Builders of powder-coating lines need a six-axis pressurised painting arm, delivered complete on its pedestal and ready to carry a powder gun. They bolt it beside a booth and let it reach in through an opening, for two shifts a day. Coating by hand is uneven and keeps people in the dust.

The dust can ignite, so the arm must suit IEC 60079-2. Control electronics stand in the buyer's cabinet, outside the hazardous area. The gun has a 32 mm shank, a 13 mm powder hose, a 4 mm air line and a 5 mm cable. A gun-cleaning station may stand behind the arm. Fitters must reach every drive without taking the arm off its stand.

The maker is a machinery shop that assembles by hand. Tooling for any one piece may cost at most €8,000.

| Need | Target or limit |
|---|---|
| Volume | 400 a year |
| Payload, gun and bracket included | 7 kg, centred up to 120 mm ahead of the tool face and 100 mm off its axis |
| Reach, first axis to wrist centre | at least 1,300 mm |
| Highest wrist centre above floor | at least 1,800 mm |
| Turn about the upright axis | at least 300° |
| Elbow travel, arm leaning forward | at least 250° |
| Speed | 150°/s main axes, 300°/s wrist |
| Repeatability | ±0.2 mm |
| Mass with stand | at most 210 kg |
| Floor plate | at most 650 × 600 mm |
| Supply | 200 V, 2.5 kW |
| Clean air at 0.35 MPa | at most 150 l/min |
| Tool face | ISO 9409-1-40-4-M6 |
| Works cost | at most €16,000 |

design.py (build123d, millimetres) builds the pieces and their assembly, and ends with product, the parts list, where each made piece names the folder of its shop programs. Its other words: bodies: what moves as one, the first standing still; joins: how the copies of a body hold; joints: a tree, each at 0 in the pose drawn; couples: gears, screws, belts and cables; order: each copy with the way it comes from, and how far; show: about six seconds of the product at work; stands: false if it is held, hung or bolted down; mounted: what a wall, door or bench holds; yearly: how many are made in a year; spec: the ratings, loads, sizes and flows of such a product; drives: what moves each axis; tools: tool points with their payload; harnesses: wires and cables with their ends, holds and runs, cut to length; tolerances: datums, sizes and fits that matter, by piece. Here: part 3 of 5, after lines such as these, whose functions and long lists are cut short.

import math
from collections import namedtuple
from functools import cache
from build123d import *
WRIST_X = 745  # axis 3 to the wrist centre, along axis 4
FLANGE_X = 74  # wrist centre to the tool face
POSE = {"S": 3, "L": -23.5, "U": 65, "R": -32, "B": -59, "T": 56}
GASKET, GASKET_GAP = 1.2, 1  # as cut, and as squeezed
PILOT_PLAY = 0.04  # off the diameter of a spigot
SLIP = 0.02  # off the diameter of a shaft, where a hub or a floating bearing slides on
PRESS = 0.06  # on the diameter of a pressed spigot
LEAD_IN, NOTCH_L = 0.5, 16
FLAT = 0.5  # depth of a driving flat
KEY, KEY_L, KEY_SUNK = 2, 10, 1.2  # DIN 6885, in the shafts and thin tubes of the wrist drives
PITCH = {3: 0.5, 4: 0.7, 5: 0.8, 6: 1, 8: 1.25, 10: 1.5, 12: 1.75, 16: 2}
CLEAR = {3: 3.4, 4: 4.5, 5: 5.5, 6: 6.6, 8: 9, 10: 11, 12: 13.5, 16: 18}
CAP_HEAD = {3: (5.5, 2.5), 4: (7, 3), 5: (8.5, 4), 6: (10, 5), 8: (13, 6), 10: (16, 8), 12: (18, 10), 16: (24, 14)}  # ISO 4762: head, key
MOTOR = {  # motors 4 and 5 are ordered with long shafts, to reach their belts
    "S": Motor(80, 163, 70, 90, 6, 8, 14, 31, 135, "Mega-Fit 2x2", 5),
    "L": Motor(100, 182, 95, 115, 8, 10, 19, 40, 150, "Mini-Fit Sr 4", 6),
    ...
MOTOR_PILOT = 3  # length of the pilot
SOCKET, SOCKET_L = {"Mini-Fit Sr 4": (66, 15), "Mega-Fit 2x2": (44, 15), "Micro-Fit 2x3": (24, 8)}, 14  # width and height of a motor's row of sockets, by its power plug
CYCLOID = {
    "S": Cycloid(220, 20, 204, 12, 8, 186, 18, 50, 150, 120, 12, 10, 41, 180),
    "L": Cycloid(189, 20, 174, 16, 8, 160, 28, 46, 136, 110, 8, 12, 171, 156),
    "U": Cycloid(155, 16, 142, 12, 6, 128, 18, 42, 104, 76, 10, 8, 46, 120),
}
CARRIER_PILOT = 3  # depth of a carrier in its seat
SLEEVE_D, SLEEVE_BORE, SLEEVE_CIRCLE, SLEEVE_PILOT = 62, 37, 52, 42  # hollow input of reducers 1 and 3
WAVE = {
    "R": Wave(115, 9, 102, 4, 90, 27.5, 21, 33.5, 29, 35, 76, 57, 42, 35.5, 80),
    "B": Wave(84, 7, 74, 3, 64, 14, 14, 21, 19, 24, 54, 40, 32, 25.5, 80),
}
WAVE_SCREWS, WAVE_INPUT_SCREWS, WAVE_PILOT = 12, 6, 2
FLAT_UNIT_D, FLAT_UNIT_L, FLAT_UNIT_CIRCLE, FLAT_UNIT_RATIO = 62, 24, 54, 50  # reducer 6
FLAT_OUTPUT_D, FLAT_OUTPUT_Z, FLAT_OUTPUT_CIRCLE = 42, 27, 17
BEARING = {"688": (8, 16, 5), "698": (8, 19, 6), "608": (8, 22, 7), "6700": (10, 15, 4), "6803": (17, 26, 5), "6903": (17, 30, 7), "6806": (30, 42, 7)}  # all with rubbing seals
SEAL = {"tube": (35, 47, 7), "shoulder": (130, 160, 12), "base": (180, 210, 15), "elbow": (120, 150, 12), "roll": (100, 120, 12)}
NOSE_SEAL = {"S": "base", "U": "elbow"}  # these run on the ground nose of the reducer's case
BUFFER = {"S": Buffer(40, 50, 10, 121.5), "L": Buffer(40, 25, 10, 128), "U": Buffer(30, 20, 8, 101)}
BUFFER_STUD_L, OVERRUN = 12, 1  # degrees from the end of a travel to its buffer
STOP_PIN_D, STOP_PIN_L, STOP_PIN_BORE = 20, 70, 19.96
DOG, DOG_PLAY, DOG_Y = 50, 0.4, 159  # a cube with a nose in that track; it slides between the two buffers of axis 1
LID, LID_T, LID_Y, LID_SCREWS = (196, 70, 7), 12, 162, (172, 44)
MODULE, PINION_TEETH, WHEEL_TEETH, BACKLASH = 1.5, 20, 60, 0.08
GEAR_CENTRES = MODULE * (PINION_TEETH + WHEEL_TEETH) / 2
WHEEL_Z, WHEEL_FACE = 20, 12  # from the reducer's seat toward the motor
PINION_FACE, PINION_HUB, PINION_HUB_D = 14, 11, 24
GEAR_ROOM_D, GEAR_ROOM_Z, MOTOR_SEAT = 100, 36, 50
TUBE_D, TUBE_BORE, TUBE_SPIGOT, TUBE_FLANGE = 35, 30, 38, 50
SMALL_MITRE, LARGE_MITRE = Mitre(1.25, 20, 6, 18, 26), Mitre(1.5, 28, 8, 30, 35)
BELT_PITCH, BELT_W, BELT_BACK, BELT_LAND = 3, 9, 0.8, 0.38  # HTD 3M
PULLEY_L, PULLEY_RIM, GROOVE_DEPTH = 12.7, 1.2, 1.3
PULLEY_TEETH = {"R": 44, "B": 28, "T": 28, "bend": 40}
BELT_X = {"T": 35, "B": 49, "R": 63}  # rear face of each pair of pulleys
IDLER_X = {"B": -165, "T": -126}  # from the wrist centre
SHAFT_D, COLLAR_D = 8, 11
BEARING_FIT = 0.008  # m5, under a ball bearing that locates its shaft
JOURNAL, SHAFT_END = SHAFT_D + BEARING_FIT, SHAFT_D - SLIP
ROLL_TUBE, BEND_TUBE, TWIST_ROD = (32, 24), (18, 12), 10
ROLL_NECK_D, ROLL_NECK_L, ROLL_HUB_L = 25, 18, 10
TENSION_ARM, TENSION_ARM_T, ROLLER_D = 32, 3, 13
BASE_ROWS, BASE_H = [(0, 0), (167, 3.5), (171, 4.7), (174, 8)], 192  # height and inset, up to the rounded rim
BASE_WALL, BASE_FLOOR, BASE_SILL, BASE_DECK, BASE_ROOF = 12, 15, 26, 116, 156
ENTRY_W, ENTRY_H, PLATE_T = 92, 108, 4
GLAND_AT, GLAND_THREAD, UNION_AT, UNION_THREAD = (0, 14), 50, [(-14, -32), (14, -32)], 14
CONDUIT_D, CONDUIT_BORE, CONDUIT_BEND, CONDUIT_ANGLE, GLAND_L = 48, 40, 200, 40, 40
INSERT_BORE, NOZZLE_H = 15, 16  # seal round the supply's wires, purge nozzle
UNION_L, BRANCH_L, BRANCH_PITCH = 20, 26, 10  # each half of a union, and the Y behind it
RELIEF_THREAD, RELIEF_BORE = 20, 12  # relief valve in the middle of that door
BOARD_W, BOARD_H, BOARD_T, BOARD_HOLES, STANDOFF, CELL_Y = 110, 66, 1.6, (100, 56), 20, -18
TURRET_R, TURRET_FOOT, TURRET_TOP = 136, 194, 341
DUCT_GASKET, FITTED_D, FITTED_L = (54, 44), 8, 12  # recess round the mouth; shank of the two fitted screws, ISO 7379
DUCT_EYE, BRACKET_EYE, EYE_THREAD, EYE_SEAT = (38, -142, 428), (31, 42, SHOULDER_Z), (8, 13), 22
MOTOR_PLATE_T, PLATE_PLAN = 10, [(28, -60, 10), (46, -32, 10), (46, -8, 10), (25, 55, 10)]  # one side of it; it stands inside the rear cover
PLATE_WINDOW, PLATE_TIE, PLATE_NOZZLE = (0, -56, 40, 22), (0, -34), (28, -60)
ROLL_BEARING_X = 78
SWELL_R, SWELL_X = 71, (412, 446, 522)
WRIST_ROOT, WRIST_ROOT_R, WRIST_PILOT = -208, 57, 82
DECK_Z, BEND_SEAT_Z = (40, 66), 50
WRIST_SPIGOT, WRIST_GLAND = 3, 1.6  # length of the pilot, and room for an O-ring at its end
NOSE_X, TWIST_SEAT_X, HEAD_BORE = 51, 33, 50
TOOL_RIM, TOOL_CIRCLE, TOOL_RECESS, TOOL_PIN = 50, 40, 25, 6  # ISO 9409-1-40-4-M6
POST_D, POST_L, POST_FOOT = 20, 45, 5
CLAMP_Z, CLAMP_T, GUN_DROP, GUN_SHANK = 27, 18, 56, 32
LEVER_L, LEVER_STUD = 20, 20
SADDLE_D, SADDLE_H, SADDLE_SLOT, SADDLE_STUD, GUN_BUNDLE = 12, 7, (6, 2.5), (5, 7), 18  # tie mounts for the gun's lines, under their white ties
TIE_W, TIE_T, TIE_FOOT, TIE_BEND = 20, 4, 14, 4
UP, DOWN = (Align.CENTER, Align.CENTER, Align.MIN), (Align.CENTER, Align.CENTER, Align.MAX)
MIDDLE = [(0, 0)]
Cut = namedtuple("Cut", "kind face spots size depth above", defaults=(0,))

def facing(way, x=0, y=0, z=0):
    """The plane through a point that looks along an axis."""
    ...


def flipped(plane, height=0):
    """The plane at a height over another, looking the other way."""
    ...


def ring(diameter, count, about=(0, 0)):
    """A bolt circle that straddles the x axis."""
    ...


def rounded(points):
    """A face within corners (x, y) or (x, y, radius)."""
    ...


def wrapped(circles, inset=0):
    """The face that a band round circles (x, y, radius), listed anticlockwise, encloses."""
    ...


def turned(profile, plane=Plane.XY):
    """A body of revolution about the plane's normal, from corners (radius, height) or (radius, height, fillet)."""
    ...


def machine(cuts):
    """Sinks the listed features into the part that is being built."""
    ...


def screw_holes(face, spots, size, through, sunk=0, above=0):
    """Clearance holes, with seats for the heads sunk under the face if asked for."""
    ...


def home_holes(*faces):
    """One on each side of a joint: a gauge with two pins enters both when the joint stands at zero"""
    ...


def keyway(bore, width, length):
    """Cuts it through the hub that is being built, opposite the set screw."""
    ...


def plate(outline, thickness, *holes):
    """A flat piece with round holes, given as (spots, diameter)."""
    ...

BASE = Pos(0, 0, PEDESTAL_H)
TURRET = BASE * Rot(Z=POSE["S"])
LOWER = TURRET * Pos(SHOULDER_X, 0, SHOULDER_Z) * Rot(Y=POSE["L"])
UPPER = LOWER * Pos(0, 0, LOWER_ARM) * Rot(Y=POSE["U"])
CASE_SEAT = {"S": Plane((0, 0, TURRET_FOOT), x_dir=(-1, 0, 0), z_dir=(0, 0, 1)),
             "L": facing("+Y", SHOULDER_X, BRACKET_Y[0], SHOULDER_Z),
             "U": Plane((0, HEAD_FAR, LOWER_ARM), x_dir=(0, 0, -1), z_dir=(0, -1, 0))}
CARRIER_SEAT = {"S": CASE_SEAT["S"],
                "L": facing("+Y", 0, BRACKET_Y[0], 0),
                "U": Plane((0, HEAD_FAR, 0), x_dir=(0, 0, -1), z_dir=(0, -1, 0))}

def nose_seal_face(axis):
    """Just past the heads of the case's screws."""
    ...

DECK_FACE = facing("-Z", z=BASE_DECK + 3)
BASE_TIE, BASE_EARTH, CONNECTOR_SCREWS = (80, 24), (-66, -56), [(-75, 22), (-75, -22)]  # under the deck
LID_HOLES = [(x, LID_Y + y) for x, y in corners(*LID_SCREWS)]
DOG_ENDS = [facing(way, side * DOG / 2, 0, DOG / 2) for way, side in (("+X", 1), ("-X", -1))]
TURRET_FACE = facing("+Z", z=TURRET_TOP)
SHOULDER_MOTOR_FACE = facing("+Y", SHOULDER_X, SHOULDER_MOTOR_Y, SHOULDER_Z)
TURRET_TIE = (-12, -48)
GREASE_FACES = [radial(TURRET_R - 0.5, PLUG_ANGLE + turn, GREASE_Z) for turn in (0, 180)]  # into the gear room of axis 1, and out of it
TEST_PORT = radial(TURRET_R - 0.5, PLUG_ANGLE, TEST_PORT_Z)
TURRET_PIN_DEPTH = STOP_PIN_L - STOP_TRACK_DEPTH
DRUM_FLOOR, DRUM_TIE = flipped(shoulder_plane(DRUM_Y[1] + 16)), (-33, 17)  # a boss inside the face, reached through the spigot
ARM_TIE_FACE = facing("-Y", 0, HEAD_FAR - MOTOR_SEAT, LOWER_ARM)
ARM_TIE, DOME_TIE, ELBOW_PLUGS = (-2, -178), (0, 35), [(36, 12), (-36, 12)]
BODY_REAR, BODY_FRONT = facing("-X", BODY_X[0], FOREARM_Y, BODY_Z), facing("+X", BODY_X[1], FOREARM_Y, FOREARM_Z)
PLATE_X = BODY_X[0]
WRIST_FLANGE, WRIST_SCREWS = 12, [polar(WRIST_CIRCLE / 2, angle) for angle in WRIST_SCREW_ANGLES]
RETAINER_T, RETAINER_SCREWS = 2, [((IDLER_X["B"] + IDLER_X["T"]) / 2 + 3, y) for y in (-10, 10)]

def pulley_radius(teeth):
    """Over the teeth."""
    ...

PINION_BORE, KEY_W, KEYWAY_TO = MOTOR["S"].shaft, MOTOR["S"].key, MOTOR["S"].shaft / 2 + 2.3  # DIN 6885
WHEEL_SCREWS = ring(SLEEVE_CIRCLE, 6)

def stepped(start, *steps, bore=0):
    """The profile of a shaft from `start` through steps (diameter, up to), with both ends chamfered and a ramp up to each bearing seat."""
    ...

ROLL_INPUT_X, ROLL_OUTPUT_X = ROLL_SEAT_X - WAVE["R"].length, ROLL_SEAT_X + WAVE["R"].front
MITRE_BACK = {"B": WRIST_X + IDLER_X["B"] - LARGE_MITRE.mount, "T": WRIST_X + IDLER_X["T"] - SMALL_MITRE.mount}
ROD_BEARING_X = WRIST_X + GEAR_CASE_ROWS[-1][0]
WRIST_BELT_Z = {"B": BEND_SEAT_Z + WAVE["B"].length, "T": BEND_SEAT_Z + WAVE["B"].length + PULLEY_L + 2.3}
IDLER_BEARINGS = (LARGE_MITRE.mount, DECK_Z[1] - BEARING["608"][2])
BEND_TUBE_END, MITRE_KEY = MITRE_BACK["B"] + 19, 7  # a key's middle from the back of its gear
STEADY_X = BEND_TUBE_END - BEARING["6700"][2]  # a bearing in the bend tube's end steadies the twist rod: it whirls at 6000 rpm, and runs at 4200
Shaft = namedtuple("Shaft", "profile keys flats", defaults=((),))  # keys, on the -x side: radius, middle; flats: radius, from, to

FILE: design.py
SHAFT = {
    "Roll tube": Shaft([(13, BELT_X["R"]), *stepped(BELT_X["R"], (30 - SLIP, ROLL_BEARING_X + 8), (ROLL_TUBE[0], ROLL_INPUT_X - ROLL_HUB_L))[1:-1],
                        (ROLL_NECK_D / 2, ROLL_INPUT_X - ROLL_HUB_L), (ROLL_NECK_D / 2, ROLL_INPUT_X - ROLL_HUB_L - ROLL_NECK_L - 1),
                        (ROLL_TUBE[1] / 2, ROLL_INPUT_X - ROLL_HUB_L - ROLL_NECK_L - 1), (ROLL_TUBE[1] / 2, BELT_X["R"] + 5), (13, BELT_X["R"] + 5)],
                       [(15, ROLL_BEARING_X - KEY_L / 2)]),
    "Bend tube": Shaft([*stepped(BELT_X["B"], (17 - SLIP, BELT_X["R"] + 6), (BEND_TUBE[0], MITRE_BACK["B"] - 5), (17 + BEARING_FIT, MITRE_BACK["B"]),
                                 (17 - SLIP, BEND_TUBE_END), bore=BEND_TUBE[1])[:-1],
                        *(((BEARING["6700"][1] - BEARING_FIT) / 2, z) for z in (BEND_TUBE_END, STEADY_X)), (BEND_TUBE[1] / 2, STEADY_X)],
                       [(8.5, BELT_X["B"] + PULLEY_L / 2), (8.5, MITRE_BACK["B"] + MITRE_KEY)]),
    "Twist rod": Shaft(stepped(PLATE_X - 5.5, (SHAFT_END, BELT_X["T"] + PULLEY_L), (TWIST_ROD, MITRE_BACK["T"]), (SHAFT_END, ROD_BEARING_X + 6)),
                       [(4, BELT_X["T"] + PULLEY_L / 2), (4, MITRE_BACK["T"] + MITRE_KEY)]),
    "Cross shaft": Shaft(stepped(9.5, (SHAFT_END, SMALL_MITRE.mount), (JOURNAL, SMALL_MITRE.mount + 6), (10, WRIST_BELT_Z["B"] + PULLEY_L - 5.5), (SHAFT_END, WRIST_BELT_Z["T"] + PULLEY_L)),
                         [(4, SMALL_MITRE.mount - MITRE_KEY), (4, WRIST_BELT_Z["T"] + PULLEY_L / 2)]),
    "Twist input shaft": Shaft(stepped(-SMALL_MITRE.mount - 5.5, (SHAFT_END, SMALL_MITRE.mount), (BEARING["6903"][0] + BEARING_FIT, TWIST_SEAT_X), (SHAFT_END, TWIST_SEAT_X + 13)),
                               [(4, SMALL_MITRE.mount - MITRE_KEY)], [(4, TWIST_SEAT_X + 1, TWIST_SEAT_X + 13)]),
    **{name: Shaft(stepped(toe, (SHAFT_END, IDLER_BEARINGS[0]), (JOURNAL, IDLER_BEARINGS[0] + 6), (COLLAR_D, IDLER_BEARINGS[1]), (JOURNAL, DECK_Z[1]),
                           (SHAFT_END, WRIST_BELT_Z[axis] + PULLEY_L)),
                   [(4, gear.mount - MITRE_KEY), (4, WRIST_BELT_Z[axis] + PULLEY_L / 2)])
       for name, axis, gear, toe in (("Bend idler shaft", "B", LARGE_MITRE, 16), ("Twist idler shaft", "T", SMALL_MITRE, 9.5))},
}


def key_seat(radius, middle):
    return facing("-X", KEY_SUNK - radius, 0, middle)


def make_key():
    with BuildPart() as piece:
        with BuildSketch():
            SlotOverall(KEY_L, KEY, rotation=90)
        extrude(amount=KEY)
    return piece.part


def make_shaft(name):
    with BuildPart() as shaft:
        add(turned(SHAFT[name].profile))
        with Locations(*[key_seat(*place) for place in SHAFT[name].keys]):
            add(make_key(), mode=Mode.SUBTRACT)
        for radius, start, end in SHAFT[name].flats:
            with Locations((FLAT - radius, 0, start)):
                Box(2 * FLAT, 2 * radius, end - start, align=(Align.MAX, Align.CENTER, Align.MIN), mode=Mode.SUBTRACT)
    return shaft.part


ROLL_HUB_PROFILE = [*stepped(-ROLL_HUB_L - ROLL_NECK_L, (ROLL_NECK_D + PRESS, -ROLL_HUB_L), (28, -5), (48, WAVE_PILOT), bore=20)[:-1],
                    (WAVE["R"].input / 2, WAVE_PILOT), (WAVE["R"].input / 2, 0), (10, 0)]


def roll_hub_cuts():
    return screw_holes(facing("+Z"), ring(WAVE["R"].input_circle, WAVE_INPUT_SCREWS), 3, 5)


def lathe_piece(profile, cuts):
    """Turned, then drilled."""
    with BuildPart() as piece:
        add(turned(profile))
        machine(cuts)
    return piece.part


def make_roll_hub():
    return lathe_piece(ROLL_HUB_PROFILE, roll_hub_cuts())


ROLL_FLANGE_T, ROLL_NOSE = WRIST_X + WRIST_ROOT - ROLL_OUTPUT_X, MITRE_BACK["B"] - ROLL_OUTPUT_X
ROLL_FLANGE_PROFILE = [(11, 0), (WAVE["R"].output / 2, 0), (WAVE["R"].output / 2, -WAVE_PILOT),
                       *stepped(-WAVE_PILOT, (SEAL["roll"][0], SWELL_X[2] + 1 - ROLL_OUTPUT_X), (2 * WRIST_ROOT_R, ROLL_FLANGE_T),
                                (WRIST_PILOT - PILOT_PLAY, ROLL_FLANGE_T + WRIST_SPIGOT), (36, ROLL_NOSE))[1:-1],
                       (13, ROLL_NOSE), (13, ROLL_NOSE - 5), (11, ROLL_NOSE - 5)]
ROLL_FLANGE_MARKS = home_holes(facing("+X", WRIST_ROOT_R, 0, ROLL_FLANGE_T - 10))


def roll_flange_cuts():
    return [*screw_holes(facing("+Z", z=ROLL_FLANGE_T + WRIST_SPIGOT), ring(WAVE["R"].output_circle, WAVE_SCREWS), 4, ROLL_FLANGE_T + WRIST_SPIGOT, 8),
            Cut("tap", facing("+Z", z=ROLL_FLANGE_T), WRIST_SCREWS, 6, 14)]


def make_roll_flange():
    return lathe_piece(ROLL_FLANGE_PROFILE, roll_flange_cuts() + ROLL_FLANGE_MARKS)


def make_bearing_retainer():
    return plate(wrapped([(x, 0, 15) for x in IDLER_X.values()]), RETAINER_T, ([(x, 0) for x in IDLER_X.values()], 18), (RETAINER_SCREWS, CLEAR[3]))


def make_tension_arm():
    return plate(wrapped([(0, 0, 7), (TENSION_ARM, 0, 5)]), TENSION_ARM_T, (MIDDLE, CLEAR[4]), ([(TENSION_ARM, 0)], 3))


def angle_bracket(width, heel, toe, height):
    """Bent strip: the foot lies on z = 0 from -heel to toe, where the leg stands up."""
    section = rounded([(-heel, 0), (toe, 0, TIE_BEND + TIE_T), (toe, height), (toe - TIE_T, height), (toe - TIE_T, TIE_T, TIE_BEND), (-heel, TIE_T)])
    with BuildPart() as strip:
        extrude(Plane.XZ * section, width / 2, both=True)
    return strip.part


TIE_HEEL, TIE_SLOT, TIE_SLOT_DROPS = 8, (6, 4), (6, 14)  # two slots under the tip take a cable tie
CONNECTOR_BRACKET = (76, 8, 23, 92)  # width, heel, toe, height
Coupler = namedtuple("Coupler", "plug amps spot width height depth")
COUPLER = {"Main power socket": Coupler("Mini-Fit Sr 2x6", 50, 42, 66, 27, 32), "Power socket": Coupler("Mini-Fit 2x12", 6, 74, 56, 14, 22)}
COUPLER_PLAY = 0.4


def make_tie_bracket(height):
    with BuildPart() as bracket:
        add(angle_bracket(TIE_W, TIE_HEEL, TIE_FOOT, height))
        Hole(CLEAR[6] / 2)
        with BuildSketch(Plane.YZ), Locations(*[(0, height - drop) for drop in TIE_SLOT_DROPS]):
            Rectangle(*TIE_SLOT)
        extrude(amount=TIE_FOOT, mode=Mode.SUBTRACT)
    return bracket.part


def make_connector_bracket():
    with BuildPart() as bracket:
        add(angle_bracket(*CONNECTOR_BRACKET))
        with Locations(*[(0, y) for _, y in CONNECTOR_SCREWS]):
            Hole(CLEAR[6] / 2)
        with BuildSketch(Plane.YZ):
            for unit in COUPLER.values():
                with Locations((0, unit.spot)):
                    Rectangle(unit.width + COUPLER_PLAY, unit.height + COUPLER_PLAY)
        extrude(amount=CONNECTOR_BRACKET[2], mode=Mode.SUBTRACT)
    return bracket.part


# ================================================================ tool flange and gun bracket
TOOL_T = FLANGE_X - TWIST_SEAT_X - FLAT_OUTPUT_Z
TOOL_SCREWS, TOOL_PIN_AT, TOOL_RECESS_DEPTH = ring(TOOL_CIRCLE, 4), [(0, TOOL_CIRCLE / 2)], 8
TOOL_FLANGE_PROFILE = [(0, -TOOL_T), (FLAT_OUTPUT_D / 2, -TOOL_T), (FLAT_OUTPUT_D / 2, -TOOL_T - WAVE_PILOT), *stepped(-TOOL_T - WAVE_PILOT, (TOOL_RIM, 0))[1:-1],
                       (TOOL_RECESS / 2 + LEAD_IN, 0), (TOOL_RECESS / 2, -LEAD_IN), (TOOL_RECESS / 2, -TOOL_RECESS_DEPTH), (0, -TOOL_RECESS_DEPTH)]
GUN_POST_PROFILE = stepped(-3, (TOOL_RECESS - PILOT_PLAY, 0), (TOOL_RIM + 1, POST_FOOT), (POST_D, POST_L))
CLAMP_CROSS_Y, CLAMP_SCREW_Y, CLAMP_SLIT, CLAMP_WAIST, GUN_PLAY, LAP_PLAY = -26, -36, 2, 12, 0.2, 0.2
CLAMP_NEAR, CLAMP_FAR = facing("-X", -CLAMP_WAIST, 0, CLAMP_T / 2), facing("+X", CLAMP_WAIST, 0, CLAMP_T / 2)
TOOL_FLANGE_MARKS = home_holes(facing("+X", TOOL_RIM / 2, 0, -4))


def tool_flange_cuts():
    return [Cut("tap", facing("+Z"), TOOL_SCREWS, 6, 9), Cut("ream", facing("+Z"), TOOL_PIN_AT, TOOL_PIN, 7),
            *screw_holes(facing("+Z", z=-TOOL_RECESS_DEPTH), ring(FLAT_OUTPUT_CIRCLE, 6), 4, TOOL_T - TOOL_RECESS_DEPTH)]


def make_tool_flange():
    return lathe_piece(TOOL_FLANGE_PROFILE, tool_flange_cuts() + TOOL_FLANGE_MARKS)


def gun_post_cuts():
    return [*screw_holes(facing("-Z"), TOOL_SCREWS, 6, POST_FOOT), Cut("drill", facing("-Z"), [(0, -TOOL_CIRCLE / 2)], TOOL_PIN + 0.1, POST_FOOT)]


def gun_post_lap_cuts():
    return [Cut("tap", facing("-X", z=CLAMP_Z + CLAMP_T / 2), MIDDLE, 5, POST_D / 2 + 2)]


def make_gun_post():
    """Its end is milled to half, and laps the ear of the clamp."""
    with BuildPart() as post:
        add(turned(GUN_POST_PROFILE))
        with Locations((0, 0, CLAMP_Z - LAP_PLAY)):
            Box(POST_D, 2 * POST_D, POST_L, align=(Align.MAX, Align.CENTER, Align.MIN), mode=Mode.SUBTRACT)
        machine(gun_post_cuts() + gun_post_lap_cuts())
    return post.part


def gun_clamp_outline():
    ear, shoulder = POST_D / 2 - 1, -POST_D / 2 - 9.5
    with BuildSketch() as outline:
        add(rounded([(-CLAMP_WAIST, -GUN_DROP), (CLAMP_WAIST, -GUN_DROP), (CLAMP_WAIST, shoulder, 2), (0, shoulder, 9), (0, ear, 1), (-CLAMP_WAIST, ear, 3)]))
        with Locations((0, -GUN_DROP)):
            Circle(GUN_SHANK / 2 + 5)
        fillet(outline.vertices().filter_by_position(Axis.Y, -GUN_DROP + 5, -GUN_DROP + 18), 9)
    return outline.face()


def gun_clamp_cuts():
    return [Cut("seat", facing("+Z", z=CLAMP_T), [(0, -GUN_DROP)], GUN_SHANK + GUN_PLAY, CLAMP_T + 0.5),
            Cut("tap", CLAMP_FAR, [(CLAMP_SCREW_Y, 0)], 5, CLAMP_WAIST + 1, 2), Cut("tap", CLAMP_FAR, [(CLAMP_CROSS_Y, 0)], 4, 8),
            *screw_holes(CLAMP_NEAR, MIDDLE, 5, CLAMP_WAIST), *screw_holes(CLAMP_NEAR, [(-CLAMP_SCREW_Y, 0)], 5, CLAMP_WAIST, 4, 5)]


def make_gun_clamp():
    """The lever draws its ear against the post. A slit from the bore and a cross slit out to the side part a jaw, which a screw closes on the gun."""
    with BuildPart() as clamp:
        extrude(gun_clamp_outline(), CLAMP_T, dir=(0, 0, 1))
        with Locations((0, CLAMP_CROSS_Y)):
            Box(CLAMP_SLIT, GUN_DROP + CLAMP_CROSS_Y, CLAMP_T, align=(Align.CENTER, Align.MAX, Align.MIN), mode=Mode.SUBTRACT)
            Box(CLAMP_WAIST, CLAMP_SLIT, CLAMP_T, align=(Align.MAX, Align.CENTER, Align.MIN), mode=Mode.SUBTRACT)
            Hole(CLAMP_SLIT / 2)
        machine(gun_clamp_cuts())
    return clamp.part


# ================================================================ bought parts, modelled to their outside sizes
@cache
def make_cap_screw(size, length):
    head, key = CAP_HEAD[size]
    tip = min(0.12 * size, 0.6)
    with BuildPart() as screw:
        add(turned([(0, -length), (size / 2 - tip, -length), (size / 2, tip - length), (size / 2, 0), (head / 2, 0), (head / 2, 0.9 * size), (head / 2 - size / 12, size), (0, size)]))
        with BuildSketch(Plane.XY.offset(size)):
            RegularPolygon(key / 2, 6, major_radius=False)
        extrude(amount=-0.55 * size, mode=Mode.SUBTRACT)
    return screw.part


@cache
def make_set_screw(size, length):
    with BuildPart() as screw:
        add(turned([(0, -length), (0.38 * size, -length), (size / 2, 0.12 * size - length), (size / 2, 0), (0, 0)]))
        with BuildSketch():
            RegularPolygon(size / 4, 6, major_radius=False)
        extrude(amount=-0.39 * length, mode=Mode.SUBTRACT)
    return screw.part


def make_ring(bore, outside, width):
    """A washer or a sleeve."""
    return turned([(bore / 2, 0), (outside / 2, 0), (outside / 2, width), (bore / 2, width)])


def make_dowel(diameter, length):
    return turned(stepped(0, (diameter, length)))


def make_bearing_ring(size, outer):
    bore, outside, width = BEARING[size]
    race, shield, r = (bore / 2 + k * (outside - bore) / 2 for k in (0.32, 0.7, 1))
    balls, low, high = race - 0.4, width / 2 - 0.5, width / 2 + 0.5
    if not outer:
        return turned([(bore / 2, 0), (race, 0), (race, low), (balls, low), (balls, high), (race, high), (race, width), (bore / 2, width)])
    rib = [(race + 0.15, high - 0.02), (balls + 0.02, high - 0.02), (balls + 0.02, low + 0.02), (race + 0.15, low + 0.02)]
    return turned([(race + 0.15, 0.3), (shield, 0.3), (shield, 0), (r, 0), (r, width), (shield, width), (shield, width - 0.3), (race + 0.15, width - 0.3), *rib])


def make_lip_seal(kind):
    lip, rim, width = SEAL[kind][0] / 2, SEAL[kind][1] / 2, SEAL[kind][2]
    t = (rim - lip) / 4
    return turned([(lip + t, 0), (rim, 0), (rim, width), (rim - t, width), (rim - t, t), (lip + 2 * t, t), (lip + t, 0.85 * width), (lip, 0.75 * width), (lip, 0.6 * width)])


def make_o_ring(bore, cord):
    with BuildPart() as ring_:
        Torus((bore + cord) / 2, cord / 2)
    return ring_.part


def make_stop_buffer(axis):
    diameter, height, stud, _ = BUFFER[axis]
    return turned([(0, -BUFFER_STUD_L), (stud / 2, -BUFFER_STUD_L), (stud / 2, 0), (diameter / 2, 0), (diameter / 2, height, height / 10), (0, height)])


def make_fitted_screw():
    r = (FITTED_D - SLIP) / 2
    with BuildPart() as screw:
        add(turned([(0, -FITTED_L - 11), (3, -FITTED_L - 11), (3, -FITTED_L), (r, -FITTED_L), (r, 0), (6.5, 0), (6.5, 5.5, 0.6), (0, 5.5)]))
        with BuildSketch(Plane.XY.offset(5.5)):
            RegularPolygon(2, 6, major_radius=False)
        extrude(amount=-3.3, mode=Mode.SUBTRACT)
    return screw.part


def make_relief_valve():
    """The air leaves by two ports under the cap; poppet and spring are left undrawn"""
    with BuildPart() as valve:
        add(turned([(RELIEF_BORE / 2, -11), (RELIEF_THREAD / 2, -11), (RELIEF_THREAD / 2, 8), (12, 8), (12, 24, 2), (0, 24), (0, 20), (RELIEF_BORE / 2, 20)]))
        add(hexagon(27, 0, 8, RELIEF_BORE))
        with Locations((0, 0, 14)):
            Cylinder(4, 30, rotation=(0, 90, 0), mode=Mode.SUBTRACT)
    return valve.part


def make_tension_roller():
    return turned(stepped(-TENSION_ARM_T, (3, 0), (6, 0.8), (ROLLER_D, 10.8)))


def make_screw_plug():
    with BuildPart() as plug:
        add(turned([(0, -7), (3, -7), (3, 0), (5, 0), (5, 3, 1), (0, 3)]))
        with BuildSketch(Plane.XY.offset(3)):
            RegularPolygon(1.5, 6, major_radius=False)
        extrude(amount=-3, mode=Mode.SUBTRACT)
    return plug.part


def make_eye_bolt():
    size, length = EYE_THREAD
    with BuildPart() as bolt:  # DIN 580 M8
        add(turned([(0, -length), (size / 2, -length), (size / 2, 0), (10, 0), (10, 4), (6, 7), (0, 7)]))
        with Locations((0, 0, 18.5)):
            Torus(14, 4, rotation=(90, 0, 0))
    return bolt.part


def make_hose_saddle():
    size, length = SADDLE_STUD
    with BuildPart() as saddle:
        add(turned([(0, -length), (size / 2, -length), (size / 2, 0), (SADDLE_D / 2, 0), (SADDLE_D / 2, SADDLE_H, 1), (0, SADDLE_H)]))
        with Locations((0, 0, SADDLE_H / 2)):
            Box(SADDLE_SLOT[0], 2 * SADDLE_D, SADDLE_SLOT[1], mode=Mode.SUBTRACT)
    return saddle.part

def make_standoff():
    with BuildPart() as standoff:
        with BuildSketch():
            RegularPolygon(2.75, 6, major_radius=False)
        extrude(amount=STANDOFF)
        Cylinder(1.5, PLATE_T, align=DOWN)
        with Locations((0, 0, STANDOFF)):
            Hole(1.5, 6)
    return standoff.part


def rotor_drum(motor):
    """Radius, start and end of the magnets."""
    return round(0.27 * motor.square), motor.flange + 6, round(0.58 * motor.length)


def make_motor_case(axis):
    """Flange on z = 0, then stator, brake and encoder; the sockets on the +x side open toward the flange."""
    motor = MOTOR[axis]
    (drum, start, end), half, brake_end = rotor_drum(motor), motor.square / 2, round(0.88 * motor.length)
    with BuildPart() as case:
        with BuildSketch():
            RectangleRounded(motor.square, motor.square, motor.square / 12)
            with Locations(*ring(motor.circle, 4)):
                Circle(CLEAR[motor.screw] / 2, mode=Mode.SUBTRACT)
        extrude(amount=motor.flange)
        with BuildSketch():
            Rectangle(motor.square, motor.square)
            Circle(0.62 * motor.square, mode=Mode.INTERSECT)
            with Locations(*ring(motor.circle + 4, 4)):
                Circle(CAP_HEAD[motor.screw][0] / 2 + 2.7, mode=Mode.SUBTRACT)
        extrude(amount=brake_end)
        for z in (end + 4, brake_end - 6):  # joints of the brake
            add(turned([(half + 1, z), (2 * half, z), (2 * half, z + 1.5), (half + 1, z + 1.5)]), mode=Mode.SUBTRACT)
        add(turned([(0, brake_end), (0.84 * half, brake_end), (0.84 * half, motor.length, 3), (0, motor.length)]))  # encoder
        Cylinder((motor.pilot - PILOT_PLAY) / 2, MOTOR_PILOT, align=DOWN)
        with Locations((half - 8, 0, motor.socket)):
            Box(SOCKET[motor.plug][1] + 8, SOCKET[motor.plug][0], SOCKET_L, align=(Align.MIN, Align.CENTER, Align.MIN))
        r = motor.shaft / 2 + 0.05
        add(turned([(0, -MOTOR_PILOT), (r, -MOTOR_PILOT), (r, start - 0.1), (drum + 0.5, start - 0.1), (drum + 0.5, end + 0.1), (0, end + 0.1)]), mode=Mode.SUBTRACT)
    return case.part


def make_motor_rotor(axis):
    motor = MOTOR[axis]
    (drum, start, end), r, tip = rotor_drum(motor), motor.shaft / 2, -motor.shaft_length
    with BuildPart() as rotor:
        add(turned([(0, tip), (r - LEAD_IN, tip), (r, tip + LEAD_IN), (r, start), (drum, start), (drum, end), (0, end)]))
        length = 24 if axis in CYCLOID else KEY_L
        with BuildSketch(facing("+X", z=tip + 1 + length / 2)):
            SlotOverall(length, motor.key, rotation=90)
        extrude(amount=r + 0.4 * motor.key)
        if axis in CYCLOID:
            machine([Cut("drill", facing("-Z", z=tip), MIDDLE, motor.key, 14)])  # centre thread
    return rotor.part


def make_cycloid_case(axis):
    unit = CYCLOID[axis]
    bore, pilot, nose = unit.carrier / 2 + 0.05, (unit.pilot - PILOT_PLAY) / 2, CARRIER_PILOT + 2 - unit.front
    profile = [(bore, nose), (unit.nose / 2 - 0.8, nose), (unit.nose / 2, nose + 2), (unit.nose / 2, -unit.thick), (unit.flange / 2 - 1, -unit.thick), (unit.flange / 2, 2 - unit.thick), (unit.flange / 2, 0),
               (pilot, 0), (pilot, unit.back - 1), (pilot - 1, unit.back), (bore, unit.back), (bore, 2.1), (bore + 4, 2.1), (bore + 4, -22.1), (bore, -22.1)]
    return lathe_piece(profile, screw_holes(facing("+Z"), ring(unit.circle, unit.count), unit.screw, unit.thick))


def make_cycloid_carrier(axis):
    unit = CYCLOID[axis]
    r, face = (unit.carrier - PILOT_PLAY) / 2, -unit.front
    hollow = [(SLEEVE_D / 2 + 0.05, unit.back - 1), (SLEEVE_D / 2 + 0.05, 0.1), (SLEEVE_D / 2 + 2.5, 0.1), (SLEEVE_D / 2 + 2.5, -20.1), (SLEEVE_BORE / 2, -20.1),
              (SLEEVE_BORE / 2, face + 3.2), (TUBE_FLANGE / 2 + 0.5, face + 3.2), (TUBE_FLANGE / 2 + 0.5, face)]
    solid = [(15.5, unit.back - 1), (15.5, -2.5), (11.5, -2.5), (11.5, -31), (0, -31), (0, face)]
    profile = [(r - LEAD_IN, face), (r, face + LEAD_IN), (r, -22), (r + 3.5, -22), (r + 3.5, 2), (r, 2), (r, unit.back - 1), *(solid if axis == "L" else hollow)]
    return lathe_piece(profile, [Cut("drill", facing("-Z", z=face), ring(unit.carrier_circle, unit.carrier_count), unit.carrier_screw, 19)])


def make_cycloid_sleeve():
    r, bore = SLEEVE_D / 2, SLEEVE_BORE / 2
    profile = [(bore, -20), (r + 2, -20), (r + 2, 0), (r, 0), (r, WHEEL_Z), ((SLEEVE_PILOT - PILOT_PLAY) / 2, WHEEL_Z), ((SLEEVE_PILOT - PILOT_PLAY) / 2, WHEEL_Z + 6), (bore, WHEEL_Z + 6)]
    return lathe_piece(profile, [Cut("drill", facing("+Z", z=WHEEL_Z), WHEEL_SCREWS, 4, 10)])


def make_cycloid_input_gear():
    motor = MOTOR["L"]
    with BuildPart() as gear:
        add(turned([(0, -30), (11, -30), (11, -2), (15, -2), (15, 36), (motor.shaft / 2, 36), (motor.shaft / 2, 2), (0, 2)]))
        with Locations((0, 0, 2)):
            Box(motor.shaft / 2 + 2.8, motor.key, 34, align=(Align.MIN, Align.CENTER, Align.MIN), mode=Mode.SUBTRACT)
        machine(screw_holes(facing("-Z", z=-30), MIDDLE, 6, 32, 12))
    return gear.part


def make_wave_housing(axis):
    unit = WAVE[axis]
    r, bore, top = (unit.body - PILOT_PLAY) / 2, unit.shaft / 2 + 0.45, unit.front - WAVE_PILOT - 1
    profile = [(bore, -unit.back), (r - 0.8, -unit.back), (r, 0.8 - unit.back), (r, 0), (unit.flange / 2, 0), (unit.flange / 2, unit.thick), (r, unit.thick), (r, top),
               (unit.output / 2 + 0.45, top), (unit.output / 2 + 0.45, 2), (bore, 2)]
    return lathe_piece(profile, screw_holes(facing("+Z", z=unit.thick), ring(unit.circle, WAVE_SCREWS), unit.screw, unit.thick))


def make_wave_output(axis):
    unit = WAVE[axis]
    return lathe_piece(stepped(2.3, (unit.output - PILOT_PLAY, unit.front), bore=unit.shaft + 0.9),
                       [Cut("drill", facing("+Z", z=unit.front), ring(unit.output_circle, WAVE_SCREWS), unit.screw, 7)])


def make_wave_input(axis):
    unit = WAVE[axis]
    return lathe_piece(stepped(-unit.length, (unit.input - PILOT_PLAY, -unit.back - 0.4), (unit.shaft, unit.front - 1), bore=unit.bore),
                       [Cut("drill", facing("-Z", z=-unit.length), ring(unit.input_circle, WAVE_INPUT_SCREWS), 3, 5.5)])


def make_flat_unit_housing():
    r, bore = (FLAT_UNIT_D - PILOT_PLAY) / 2, FLAT_OUTPUT_D / 2 + 0.3
    profile = [(18.3, 0), (r - LEAD_IN, 0), (r, LEAD_IN), (r, FLAT_UNIT_L), (bore, FLAT_UNIT_L), (bore, 14), (18.3, 14)]
    top, spots = facing("+Z", z=FLAT_UNIT_L), ring(FLAT_UNIT_CIRCLE, 8)
    return lathe_piece(profile, [Cut("drill", top, spots, 6, 4), Cut("drill", top, spots, CLEAR[3], FLAT_UNIT_L)])


def make_flat_unit_output():
    return lathe_piece(stepped(14.2, (FLAT_OUTPUT_D - PILOT_PLAY, FLAT_OUTPUT_Z)), [Cut("drill", facing("+Z", z=FLAT_OUTPUT_Z), ring(FLAT_OUTPUT_CIRCLE, 6), 4, 8)])


def make_flat_unit_generator():
    with BuildPart() as generator:
        with BuildSketch(Plane.XY.offset(1)):
            Circle(18)
            Circle(SHAFT_D / 2, mode=Mode.SUBTRACT)
            with Locations((-SHAFT_D / 2, 0)):
                Rectangle(2 * FLAT, SHAFT_D)
        extrude(amount=13)
    return generator.part


def make_mitre_gear(gear, bore, screw=4):
    """Its apex is the origin, and its back lies toward -z. The ground zerol teeth run in a case filled with fluid grease; drawn straight"""
    r, m, lean = gear.module * gear.teeth / 2, gear.module, math.sqrt(0.5)
    toe = 1 - gear.face * lean / r

    def heel(height, side=0):  # a point on the back cone, `height` above the pitch cone
        return Vector(r + height * lean, side, -r + height * lean)

    tip, root = heel(m), heel(-1.7 * m)
    blank = [(bore / 2, -gear.mount), (bore / 2 + 1.5, -gear.mount), (bore / 2 + 1.5, 0.5 - gear.mount), (gear.hub / 2, 0.5 - gear.mount), (gear.hub / 2, root.Z), (root.X, root.Z),
             (tip.X, tip.Z), (tip.X * toe, tip.Z * toe), (root.X * toe, root.Z * toe), (bore / 2, root.Z * toe)]
    widths = [(-1.25, 0.46), (-0.6, 0.62), (0, 0.82), (0.6, 1.1), (1.3, 1.5)]  # of half a gap, in modules
    gap = [heel(h * m, w * m) for h, w in widths] + [heel(h * m, -w * m) for h, w in widths[::-1]]
    cutter = Solid.make_loft([Wire.make_polygon([p * scale for p in gap]) for scale in (1.1, toe - 0.1)], True)
    with BuildPart() as piece:
        add(turned(blank))
        with PolarLocations(0, gear.teeth, 180 / gear.teeth):
            add(cutter, mode=Mode.SUBTRACT)
        keyway(bore, KEY, gear.mount)
        machine([Cut("drill", facing("+X", gear.hub / 2, 0, 5 - gear.mount), MIDDLE, screw, gear.hub / 2)])
    return piece.part


def toothed_wheel(teeth, bore, flanged=True):
    r = pulley_radius(teeth)
    with BuildPart() as wheel:
        with BuildSketch():
            Circle(r)
            with PolarLocations(r - GROOVE_DEPTH + 1, teeth):
                Circle(1, mode=Mode.SUBTRACT)
        extrude(amount=PULLEY_L)
        if flanged:
            with Locations((0, 0, 0), (0, 0, PULLEY_L - PULLEY_RIM)):
                Cylinder(r + 2, PULLEY_RIM, align=UP)
        Hole(bore / 2)
    return wheel.part


def make_pulley(teeth, bore, screw=4, flanged=True):
    with BuildPart() as pulley:
        add(toothed_wheel(teeth, bore, flanged))
        keyway(bore, MOTOR["R"].key if bore == MOTOR["R"].shaft else KEY, PULLEY_L)
        machine([Cut("drill", facing("+X", pulley_radius(teeth) + 1, 0, PULLEY_L / 2), MIDDLE, screw, pulley_radius(teeth))])
    return pulley.part


def make_bolted_pulley():
    top, spots = facing("+Z", z=PULLEY_L), ring(WAVE["B"].input_circle, WAVE_INPUT_SCREWS)
    with BuildPart() as pulley:
        add(toothed_wheel(PULLEY_TEETH["bend"], 13))
        add(turned(stepped(-4, (WAVE["B"].bore - SLIP, 1), bore=13)))  # pilot in the reducer's hollow input
        machine([Cut("drill", top, MIDDLE, *BEARING["688"][1:]), Cut("drill", top, spots, 6, 5), Cut("drill", top, spots, CLEAR[3], PULLEY_L)])
    return pulley.part


def make_belt(teeth, centres):
    """Round two like pulleys, at the origin and along +x; the teeth that lie in the grooves are left off"""
    r = pulley_radius(teeth)
    with BuildPart() as belt:
        with BuildSketch(Plane.XY.offset((PULLEY_L - BELT_W) / 2)), Locations((centres / 2, 0)):
            SlotCenterToCenter(centres, 2 * (r + BELT_LAND + BELT_BACK))
            SlotCenterToCenter(centres, 2 * r, mode=Mode.SUBTRACT)
            with GridLocations(BELT_PITCH, 2 * r - 1, int((centres - 16) / BELT_PITCH), 2):
                Rectangle(1.6, 1.2)
        extrude(amount=BELT_W)
    return belt.part


def hexagon(across_flats, start, end, bore):
    with BuildPart() as nut:
        with BuildSketch(Plane.XY.offset(start)):
            RegularPolygon(across_flats / 2, 6, major_radius=False)
            Circle(0.55 * across_flats, mode=Mode.INTERSECT)
            Circle(bore / 2, mode=Mode.SUBTRACT)
        extrude(amount=end - start)
    return nut.part


def make_conduit_gland():
    r = CONDUIT_D / 2
    with BuildPart() as gland:
        add(turned([(CONDUIT_BORE / 2, -12), (GLAND_THREAD / 2, -12), (GLAND_THREAD / 2, 14), (r + 4, 14, 1), (r + 4, 26, 1), (r + 2, 26), (r + 2, GLAND_L), (CONDUIT_BORE / 2, GLAND_L)]))
        add(hexagon(56, 0, 10, CONDUIT_BORE))
        with BuildSketch(Plane.XY.offset(GLAND_L)):
            Circle(r)
            Circle(CONDUIT_BORE / 2, mode=Mode.SUBTRACT)
        revolve(axis=Axis((0, -CONDUIT_BEND, GLAND_L), (1, 0, 0)), revolution_arc=CONDUIT_ANGLE)
    return gland.part


def make_air_union():
    with BuildPart() as union:
        add(turned([(3, -UNION_L), (6, -UNION_L), (6, -14), (UNION_THREAD / 2, -14), (UNION_THREAD / 2, 6), (8, 6), (8, UNION_L, 1), (3, UNION_L)]))
        add(hexagon(17, 0, 6, 6))
    return union.part


def make_air_branch():
    """A Y whose stem plugs into a union."""
    with BuildPart() as branch:
        with BuildSketch():
            SlotCenterToCenter(BRANCH_PITCH, 11)
        extrude(amount=BRANCH_L)
        Cylinder(3, 15, align=DOWN)
        Cylinder(2, 30, mode=Mode.SUBTRACT)
        with BuildSketch(Plane.XY.offset(10)):
            SlotCenterToCenter(BRANCH_PITCH, 5)
        extrude(amount=5, mode=Mode.SUBTRACT)
        with Locations(*[(side * BRANCH_PITCH / 2, 0, BRANCH_L) for side in (-1, 1)]):
            Hole(2, 12)
    return branch.part


def make_purge_nozzle():
    """The stud is blind; the air leaves by two jets in the sides."""
    with BuildPart() as nozzle:
        add(turned([(0, -6), (3, -6), (3, 4), (5, 4), (5, NOZZLE_H, 1), (2, NOZZLE_H), (2, 5), (0, 5)]))
        add(hexagon(10, 0, 4, 3))
        with Locations((0, 0, 6.5)):
            Cylinder(0.5, 12, rotation=(90, 0, 0), mode=Mode.SUBTRACT)
    return nozzle.part


def make_gland_insert():
    return make_ring(INSERT_BORE, CONDUIT_BORE, 16)


def make_power_socket(name):
    unit = COUPLER[name]
    with BuildPart() as socket:
        Box(unit.width + 6, unit.height + 4, 2, align=UP)
        Box(unit.width, unit.height, unit.depth)
        with Locations(*[(side * (unit.width / 2 + 0.1), 0, -TIE_T - 0.1) for side in (-1, 1)]):  # latches
            Box(1, 5, 2, align=DOWN)
    return socket.part


def make_gun_fitting(x, y, diameter, length):
    r = diameter / 2
    return turned([(0, 0), (r, 0), (r, 0.45 * length, 1), (r - 1.5, 0.55 * length), (r - 1.5, length), (0, length)], facing("-Z", x, y))


def make_clamping_lever():
    with BuildPart() as lever:
        add(turned([(0, -LEVER_STUD), (2.5, -LEVER_STUD), (2.5, 0), (6, 0), (6.5, 14, 2), (0, 14)]))
        extrude(Plane.XY.offset(8) * wrapped([(0, 0, 5.5), (LEVER_L, 0, 4.5)]), 5, dir=(0, 0, 1))
    return lever.part


# ================================================================ parts list and order of assembly
PIECES, PLACES, BODIES, JOINS = {}, {}, {"base": []}, []
BLUE, WHITE = "#1b5fae paint", "#e8e6da paint"
CAST_ALUMINIUM, ALUMINIUM = "aluminium A356", "aluminium 6061-T6"
MILD_STEEL, BRACKET_STEEL, SHAFT_STEEL, GEAR_STEEL, NBR = "mild steel S235", "structural steel S355", "steel C45", "case-hardening steel 16MnCr5", "rubber NBR"
ALLOY_STEEL, ACETAL = "alloy steel 42CrMo4", "acetal (POM)"


def at(frame, face=Plane.XY, spot=(0, 0), lift=0, turn=0):
    """A place on a face of a link."""
    return frame * face.location * Pos(*spot, lift) * Rot(Z=turn)


def point(frame, x=0, y=0, z=0):
    return [round(v, 4) for v in (frame * Pos(x, y, z)).position]


def way(frame, x=0, y=0, z=1):
    return [round(v, 7) for v in ((frame * Pos(x, y, z)).position - frame.position).normalized()]


def listed(name, entry, body, places):
    """Enters copies of a piece in the parts list, and gives their names."""
    PIECES[name] = entry
    first = len(PLACES.setdefault(name, [])) + 1
    PLACES[name] += places
    copies = [f"{name}-{first + k}" for k in range(len(places))]
    BODIES.setdefault(body, []).extend(copies)
    return copies


def made(name, material, finish, body, *places, **more):
    return listed(name, {"folder": name.lower().replace(" ", "_"), "material": material, "finish": finish, **more}, body, places)


def bought(name, what, body, *places, **more):
    return listed(name, {"bought": what, **more}, body, places)


def thread(size, start, end, male=False, pitch=None):
    return {"male": male, "d": size, "pitch": pitch or PITCH[size], "from": list(start), "to": list(end)}


def threads(size, spots, start, end):
    return [thread(size, (*spot, start), (*spot, end)) for spot in spots]


def join(copies, other, how):
    JOINS.extend([copy, other, how] for copy in copies)
    return copies


def place_of(copy):
    name, _, number = copy.rpartition("-")
    return PLACES[name][int(number) - 1]


def put(copies, travel):
    """The copies come along the z axis of the first: from above, or from below if the travel is negative."""
    return [{"put": copies, "from": way(place_of(copies[0]), z=travel), "travel": abs(travel)}]


def group(name, steps, direction, travel):
    """Steps done on the bench, and the fitting of what they give."""
    return [{"group": name, "steps": steps}, {"put": ["@" + name], "from": direction, "travel": travel}]


def led_in(copies, frame, *moves):
    """The copies come by straight moves, given in a frame from their place outward."""
    return [{"put": copies, "path": [[round(v * math.hypot(*move), 4) for v in way(frame, *move)] for move in moves]}]


def screws(size, length, body, frame, spots, lift=0, sunk=0):
    """Class 12.9. All screws, set screws and studs are set with thread locker, which also seals those that go through a wall"""
    places = [frame * Pos(*spot, lift) for spot in spots]
    return put(bought(f"Cap screw M{size}x{length}", f"ISO4762 M{size}x{length}", body, *places, finish="blackened steel"), length + sunk + 2)


def cover_screws(size, length, body, frame, spots, lift, sunk=0):
    """These are painted over with the arm."""
    places = [frame * Pos(*spot, lift) for spot in spots]
    return put(bought(f"Cover screw M{size}x{length}", f"ISO4762 M{size}x{length}", body, *places, finish=BLUE), length + sunk + 2)


def set_screw(body, frame, tip, height, size=4):
    """On the +x side of a hub."""
    return bought(f"Set screw M{size}x{size}", f"ISO4026 M{size}x{size}", body, at(frame, facing("+X", tip + size, 0, height)))


def bearing(size, frame, outer_body, inner_body, travel, seat, shaft=None):
    """It floats unless a shaft is named."""
    outer = bought(f"Bearing {size} outer ring", f"BEARING {size}", outer_body, frame)
    inner = bought(f"Bearing {size} inner ring", f"BEARING {size}", inner_body, frame)
    JOINS.extend([ring_[0], other, "press"] for ring_, other in ((outer, seat), (inner, shaft)) if other)
    return put(outer + inner, travel)


def lip_seal(kind, body, frame, seat, travel):
    """As sold, the jacket is 0.3 over its seat and the lip 1 under its shaft; drawn as fitted"""
    what = "rotary shaft seal {} x {} x {}, type A, FKM".format(*SEAL[kind])
    return put(join(bought(f"{kind.capitalize()} lip seal", what, body, frame, material="rubber FKM", finish="black rubber"), seat, "press"), travel)


def dowels(name, size, body, seat, *places):
    """They are m6 in holes reamed H7; drawn at their nominal size"""
    return put(join(bought(name, f"ISO2338 {size}", body, *places), seat, "press"), 12)


def gasket(name, body, frame):
    return put(made(name, NBR, "black rubber", body, frame * Pos(0, 0, (GASKET_GAP - GASKET) / 2)), 4)


def tie_bracket(kind, body, frame, sunk=0):
    return put(made(f"{kind} tie bracket", BRACKET_STEEL, "zinc steel", body, frame), sunk + 20) + screws(6, 12, body, frame, MIDDLE, TIE_T, sunk)


def plugs(body, frame, spots, sunk=0):
    return put(bought("Screw plug", "sealing screw plug M6", body, *[at(frame, spot=spot) for spot in spots], material="steel", finish="zinc steel",
                      threads=[thread(6, (0, 0, 0), (0, 0, -7), True)]), sunk + 12)


def flush_plugs(body, link, faces):
    return [step for face in faces for step in put(bought("Flush plug", "taper screw plug M6 with hexagon socket", body, at(link, face), material="steel", finish=BLUE,
                                                          threads=[thread(6, (0, 0, 0), (0, 0, -6), True)]), 12)]


def buffers(axis, body, link, seats):
    diameter, height, stud, _ = BUFFER[axis]
    what = f"solid urethane buffer {diameter} x {height}, 95 Shore A, on a steel plate with stud M{stud}"
    return [step for seat in seats for step in put(
        bought(f"Stop buffer {diameter}x{height}", what, body, at(link, seat), material="steel and urethane", finish="black rubber", grams=round(diameter ** 2 * (height + 15) / 1000),
               threads=[thread(stud, (0, 0, 0), (0, 0, -BUFFER_STUD_L), True)]), BUFFER_STUD_L + 3)]


def stop_pin(body, frame, seat):
    what = f"hardened dowel pin {STOP_PIN_D} m6 x {STOP_PIN_L}, steel, ISO 8734"
    return put(join(bought("Stop pin", what, body, frame, material="hardened steel, 60 HRC", finish="ground steel"), seat, "press"), STOP_PIN_L)


def spacer_sleeve(length, body, frame, travel):
    return put(bought(f"Shaft spacer {length}", f"ground steel spacer sleeve 8 x {COLLAR_D} x {length}", body, frame, material="steel", finish="bright steel"), travel)


def nozzle(body, frame, travel):
    return put(bought("Purge nozzle", "push-in blow nozzle for 6 mm tube, two 1 mm jets, on a stud M6", body, frame, material="brass", finish="nickel",
                      threads=[thread(6, (0, 0, 0), (0, 0, -6), True)]), travel)


MOTOR_RATING = {"S": (1000, 3.18, 3.8, 3600), "L": (1500, 4.77, 6, 5600), "U": (750, 2.39, 3.8, 3100),
                "R": (200, 0.64, 1.3, 1300), "B": (150, 0.48, 0.5, 800), "T": (100, 0.32, 0.5, 680)}  # W, N m, brake N m, grams
REDUCER = {"S": ("cycloidal reducer, hollow, size 50, 41 to 1, 490 N m, with angular contact main bearings for 1764 N m, and 3528 N m in an emergency stop", 6300, 7400),
           "L": ("cycloidal reducer, size 80, 171 to 1, 784 N m, with angular contact main bearings for 2150 N m", 3600, 5500),
           "U": ("cycloidal reducer, hollow, 155 flange, 46 to 1, 265 N m, with a crossed roller main bearing for 980 N m", 2400, 3000),
           "R": ("strain wave reducer, hollow unit 25, 80 to 1, 63 N m, bore 29", 1428, 420, 200),
           "B": ("strain wave reducer, short hollow unit 17, 80 to 1, 22 N m, bore 19", 480, 140, 80),
           "T": ("strain wave reducer, flat unit 17, 50 to 1, 11 N m, with crossed roller output bearing and lip seal", 260, 140, 60)}  # and grams of its parts
NUMBER = {axis: k + 1 for k, axis in enumerate(POSE)}


def motor(axis, body, frame, turn=0):
    """Case and rotor; `turn` is the angle of the rotor's key."""
    watts, torque, brake, grams = MOTOR_RATING[axis]
    what = f"AC servo motor 200 V {watts} W, {torque} N m, shaft {MOTOR[axis].shaft} x {MOTOR[axis].shaft_length} with seal, absolute encoder and 24 V brake {brake} N m"
    size, tip = MOTOR[axis].key, -MOTOR[axis].shaft_length
    centre = {"threads": threads(size, MIDDLE, tip, tip + 14)} if axis in CYCLOID else {}
    return (bought(f"Motor {NUMBER[axis]} case", what, body, frame, material="steel", finish="black paint", grams=0.72 * grams)
            + bought(f"Motor {NUMBER[axis]} rotor", what, f"{axis} rotor", frame * Rot(Z=turn), material="steel", finish="bright steel", grams=0.28 * grams, **centre))


def reducer_part(axis, part, body, frame, grams, **more):
    """The O-rings that come in the faces of reducers and motors are left undrawn"""
    finish = "grey steel" if part in ("case", "housing") else "bright steel"
    return bought(f"Reducer {NUMBER[axis]} {part}", REDUCER[axis][0], body, frame, material="alloy steel", finish=finish, grams=grams, **more)


def cycloid(axis, case_body, case_link, carrier_body, carrier_link, casting_):
    """The reducer, with its centre gear if it is hollow, screwed to the link that carries the motor, and greased through that link's plugs."""
    unit, frame = CYCLOID[axis], at(case_link, CASE_SEAT[axis])
    parts = reducer_part(axis, "case", case_body, frame, REDUCER[axis][1]) + reducer_part(
        axis, "carrier", carrier_body, at(carrier_link, CARRIER_SEAT[axis]), REDUCER[axis][2],
        threads=threads(unit.carrier_screw, ring(unit.carrier_circle, unit.carrier_count), -unit.front, 19 - unit.front))
    steps = put(parts, -unit.back - 5)
    if axis != "L":
        parts = parts + reducer_part(axis, "input", f"{axis} input", frame, 700, threads=threads(4, WHEEL_SCREWS, WHEEL_Z, WHEEL_Z - 10))
        wheel = frame * Pos(0, 0, WHEEL_Z)
        steps = lip_seal("tube", case_body, frame * Pos(0, 0, GEAR_ROOM_Z + SEAL["tube"][2]) * Rot(X=180), casting_, 50) + group(f"reducer {NUMBER[axis]}", [
            {"put": parts}, *put(made("Centre gear", GEAR_STEEL, "bright steel", f"{axis} input", wheel), 20),
            *screws(4, 16, f"{axis} input", wheel, WHEEL_SCREWS, WHEEL_FACE - 4.5)], way(frame, z=-1), 50)
    flange, spots = frame * Pos(0, 0, -unit.thick) * Rot(X=180), ring(unit.circle, unit.count)
    return steps + screws(unit.screw, {8: 35, 6: 25}[unit.screw], case_body, flange, spots)


def carrier_side(axis, body, link, casting_):
    """Cable tube and lip seal in the link that is screwed to a hollow carrier."""
    return [*put(join(made(f"Cable tube {NUMBER[axis]}", SHAFT_STEEL, "bright steel", body, at(link, CARRIER_SEAT[axis])), casting_, "press"), 70),
            *lip_seal(NOSE_SEAL[axis], body, at(link, flipped(nose_seal_face(axis))), casting_, -50)]


def carrier_screws(axis, body, link, grip, length):
    unit = CYCLOID[axis]
    return screws(unit.carrier_screw, length, body, at(link, flipped(CARRIER_SEAT[axis], -unit.front - grip)), ring(unit.carrier_circle, unit.carrier_count))


def geared_motor(axis, body, link, turn):
    """A motor with its pinion, beside a hollow reducer; `turn` points its sockets."""
    seat, phase = at(link, CASE_SEAT[axis], (GEAR_CENTRES, 0), MOTOR_SEAT), 180 / PINION_TEETH
    pinion = seat * Pos(0, 0, -MOTOR[axis].shaft_length) * Rot(Z=phase)
    steps = [{"put": motor(axis, body, seat * Rot(Z=turn), phase - turn)}, *put(made("Pinion", GEAR_STEEL, "bright steel", f"{axis} rotor", pinion), -30),
             *put(set_screw(f"{axis} rotor", pinion * Rot(Z=180), PINION_BORE / 2, PINION_FACE + PINION_HUB / 2), 8)]
    return group(f"motor {NUMBER[axis]}", steps, way(seat), 140) + screws(MOTOR[axis].screw, 16, body, seat, ring(MOTOR[axis].circle, 4), MOTOR[axis].flange)


def hollow_wave(axis, frame, body, output_body, input_body):
    unit, grams = WAVE[axis], REDUCER[axis][1:]
    output = frame * Rot(Z=POSE[axis] * (1 if axis == "R" else -1))
    return (reducer_part(axis, "housing", body, frame, grams[0])
            + reducer_part(axis, "output", output_body, output, grams[1], threads=threads(unit.screw, ring(unit.output_circle, WAVE_SCREWS), unit.front, unit.front - 7))
            + reducer_part(axis, "input", input_body, frame, grams[2], threads=threads(3, ring(unit.input_circle, WAVE_INPUT_SCREWS), -unit.length, 5.5 - unit.length)))


def pulley(teeth, bore, body, frame, travel, kind="Pulley"):
    """A key drives it, and a set screw keeps it in place. One of each pair has flanges; the belt slides on over the plain one."""
    size = 3 if bore == 17 else 4
    tapped = [thread(size, (bore / 2, 0, PULLEY_L / 2), (pulley_radius(teeth) - GROOVE_DEPTH, 0, PULLEY_L / 2))]
    wheel = bought(f"{kind} {teeth}T bore {bore}", f"{kind.lower()} for a 9 mm timing belt HTD 3M, {teeth} teeth, bore {bore} with keyway", body, frame,
                   material="aluminium 6061", finish="aluminium", threads=tapped)
    screw = set_screw(body, frame, bore / 2, PULLEY_L / 2, size)
    return put(wheel, travel) + led_in(screw, frame, (round(pulley_radius(teeth) - bore / 2) + 4, 0, 0), (0, 0, travel))


def mitre(gear, bore, body, frame):
    tapped = [thread(4, (bore / 2, 0, 5 - gear.mount), (gear.hub / 2, 0, 5 - gear.mount))]
    return bought(f"Mitre gear {gear.teeth}T bore {bore}", f"zerol mitre gear, module {gear.module}, {gear.teeth} teeth, case hardened and ground, bore {bore} with keyway", body, frame,
                  material="case-hardened steel", finish="blackened steel", threads=tapped)


def mitre_screw(gear, bore, body, frame, sunk=0):
    return put(set_screw(body, frame, bore / 2, 5 - gear.mount), sunk + 8)


def belt(teeth, centres, body, frame):
    length = round(teeth * BELT_PITCH + 2 * centres)
    return [{"put": bought(f"Belt {length}", f"timing belt HTD 3M, 3 mm pitch, {BELT_W} wide, endless, {length} long", body, frame,
                           material="rubber", finish="black rubber", flexible=True), "in_place": "threaded"}]


def shaft(name, body, frame):
    return made(name, SHAFT_STEEL, "bright steel", body, frame)


def key(name, k, body, travel=0):
    """Key number k of a shaft; inside a housing it is first brought along the shaft."""
    frame = place_of(f"{name}-1")
    copies = bought("Parallel key", f"parallel key DIN 6885 A {KEY} x {KEY} x {KEY_L}", body, at(frame, key_seat(*SHAFT[name].keys[k])), material="steel C45", finish="bright steel")
    return led_in(copies, frame, (-3, 0, 0), (0, 0, travel)) if travel else put(copies, 10)


# ---------------------------------------------------------------- axis 1: the turret takes its reducer, then the base comes under it
DECK = at(BASE, DECK_FACE)
TIES = {"base": at(DECK, spot=BASE_TIE, turn=-90), "turret": at(TURRET, spot=TURRET_TIE, lift=TURRET_FOOT + MOTOR_SEAT),
        "drum": at(TURRET, DRUM_FLOOR, DRUM_TIE, turn=78), "arm": at(LOWER, ARM_TIE_FACE, ARM_TIE, turn=180),
        "dome": at(LOWER, ARM_TIE_FACE, DOME_TIE, turn=-90), "plate": at(UPPER, BODY_REAR, PLATE_TIE, MOTOR_PLATE_T, -90)}
CONNECTORS = at(DECK, spot=(CONNECTOR_SCREWS[0][0], 0), turn=180)
STOP_DOG = BASE * Pos(0, DOG_Y, BASE_H - DOG)
ORDER = [
    {"put": made("Turret", CAST_ALUMINIUM, BLUE, "turret", TURRET)},
    *stop_pin("turret", at(TURRET, flipped(CASE_SEAT["S"]), (0, -BUFFER["S"].lever), -TURRET_PIN_DEPTH), "Turret-1"),
    *cycloid("S", "turret", TURRET, "base", BASE, "Turret-1"),
    *group("base", [{"put": made("Base", CAST_ALUMINIUM, BLUE, "base", BASE)}, *carrier_side("S", "base", BASE, "Base-1"),
                    *group("stop dog", [{"put": made("Stop dog", ALLOY_STEEL, "bright steel", "base", STOP_DOG)}, *buffers("S", "base", STOP_DOG, DOG_ENDS)], [0, 0, 1], 60),
                    *put(made("Stop lid", BRACKET_STEEL, BLUE, "base", at(BASE, lift=BASE_H)), 20), *cover_screws(10, 30, "base", BASE, LID_HOLES, BASE_H + LID_T)], [0, 0, -1], 110),
    *carrier_screws("S", "base", BASE, 25, 40),
    *tie_bracket("Long", "base", TIES["base"]),
    {"group": "connectors", "steps": [
        {"put": made("Connector bracket", BRACKET_STEEL, "zinc steel", "base", CONNECTORS)},
        *[step for name, unit in COUPLER.items() for step in put(join(
            bought(name, f"panel coupler {unit.plug}, 600 V {unit.amps} A", "base", at(CONNECTORS, facing("+X", CONNECTOR_BRACKET[2]), (0, unit.spot)),
                   material="PA6", finish="white plastic"), "Connector bracket-1", "snap"), 25)]]},
    *led_in(["@connectors"], BASE, (0, 0, -11), (40, 0, 0), (0, 0, -BASE_DECK)),
    *screws(6, 12, "base", DECK, CONNECTOR_SCREWS, TIE_T),
    *put(bought("Earth lock washer", "serrated contact lock washer M6, 12 x 1.6", "base", DECK * Pos(*BASE_EARTH), material="spring steel", finish="zinc steel"), 10),
    *put(bought("Earth screw", "ISO4762 M6x10", "base", DECK * Pos(*BASE_EARTH, 1.6)), 12),
    *geared_motor("S", "turret", TURRET, -90),
    *tie_bracket("Medium", "turret", TIES["turret"], 100),
    *flush_plugs("turret", TURRET, [*GREASE_FACES, TEST_PORT]),
]

# ---------------------------------------------------------------- axes 2 and 3
MOTOR_2 = at(TURRET, SHOULDER_MOTOR_FACE, turn=-90)
DUCT_FOOT = at(TURRET, TURRET_FACE)
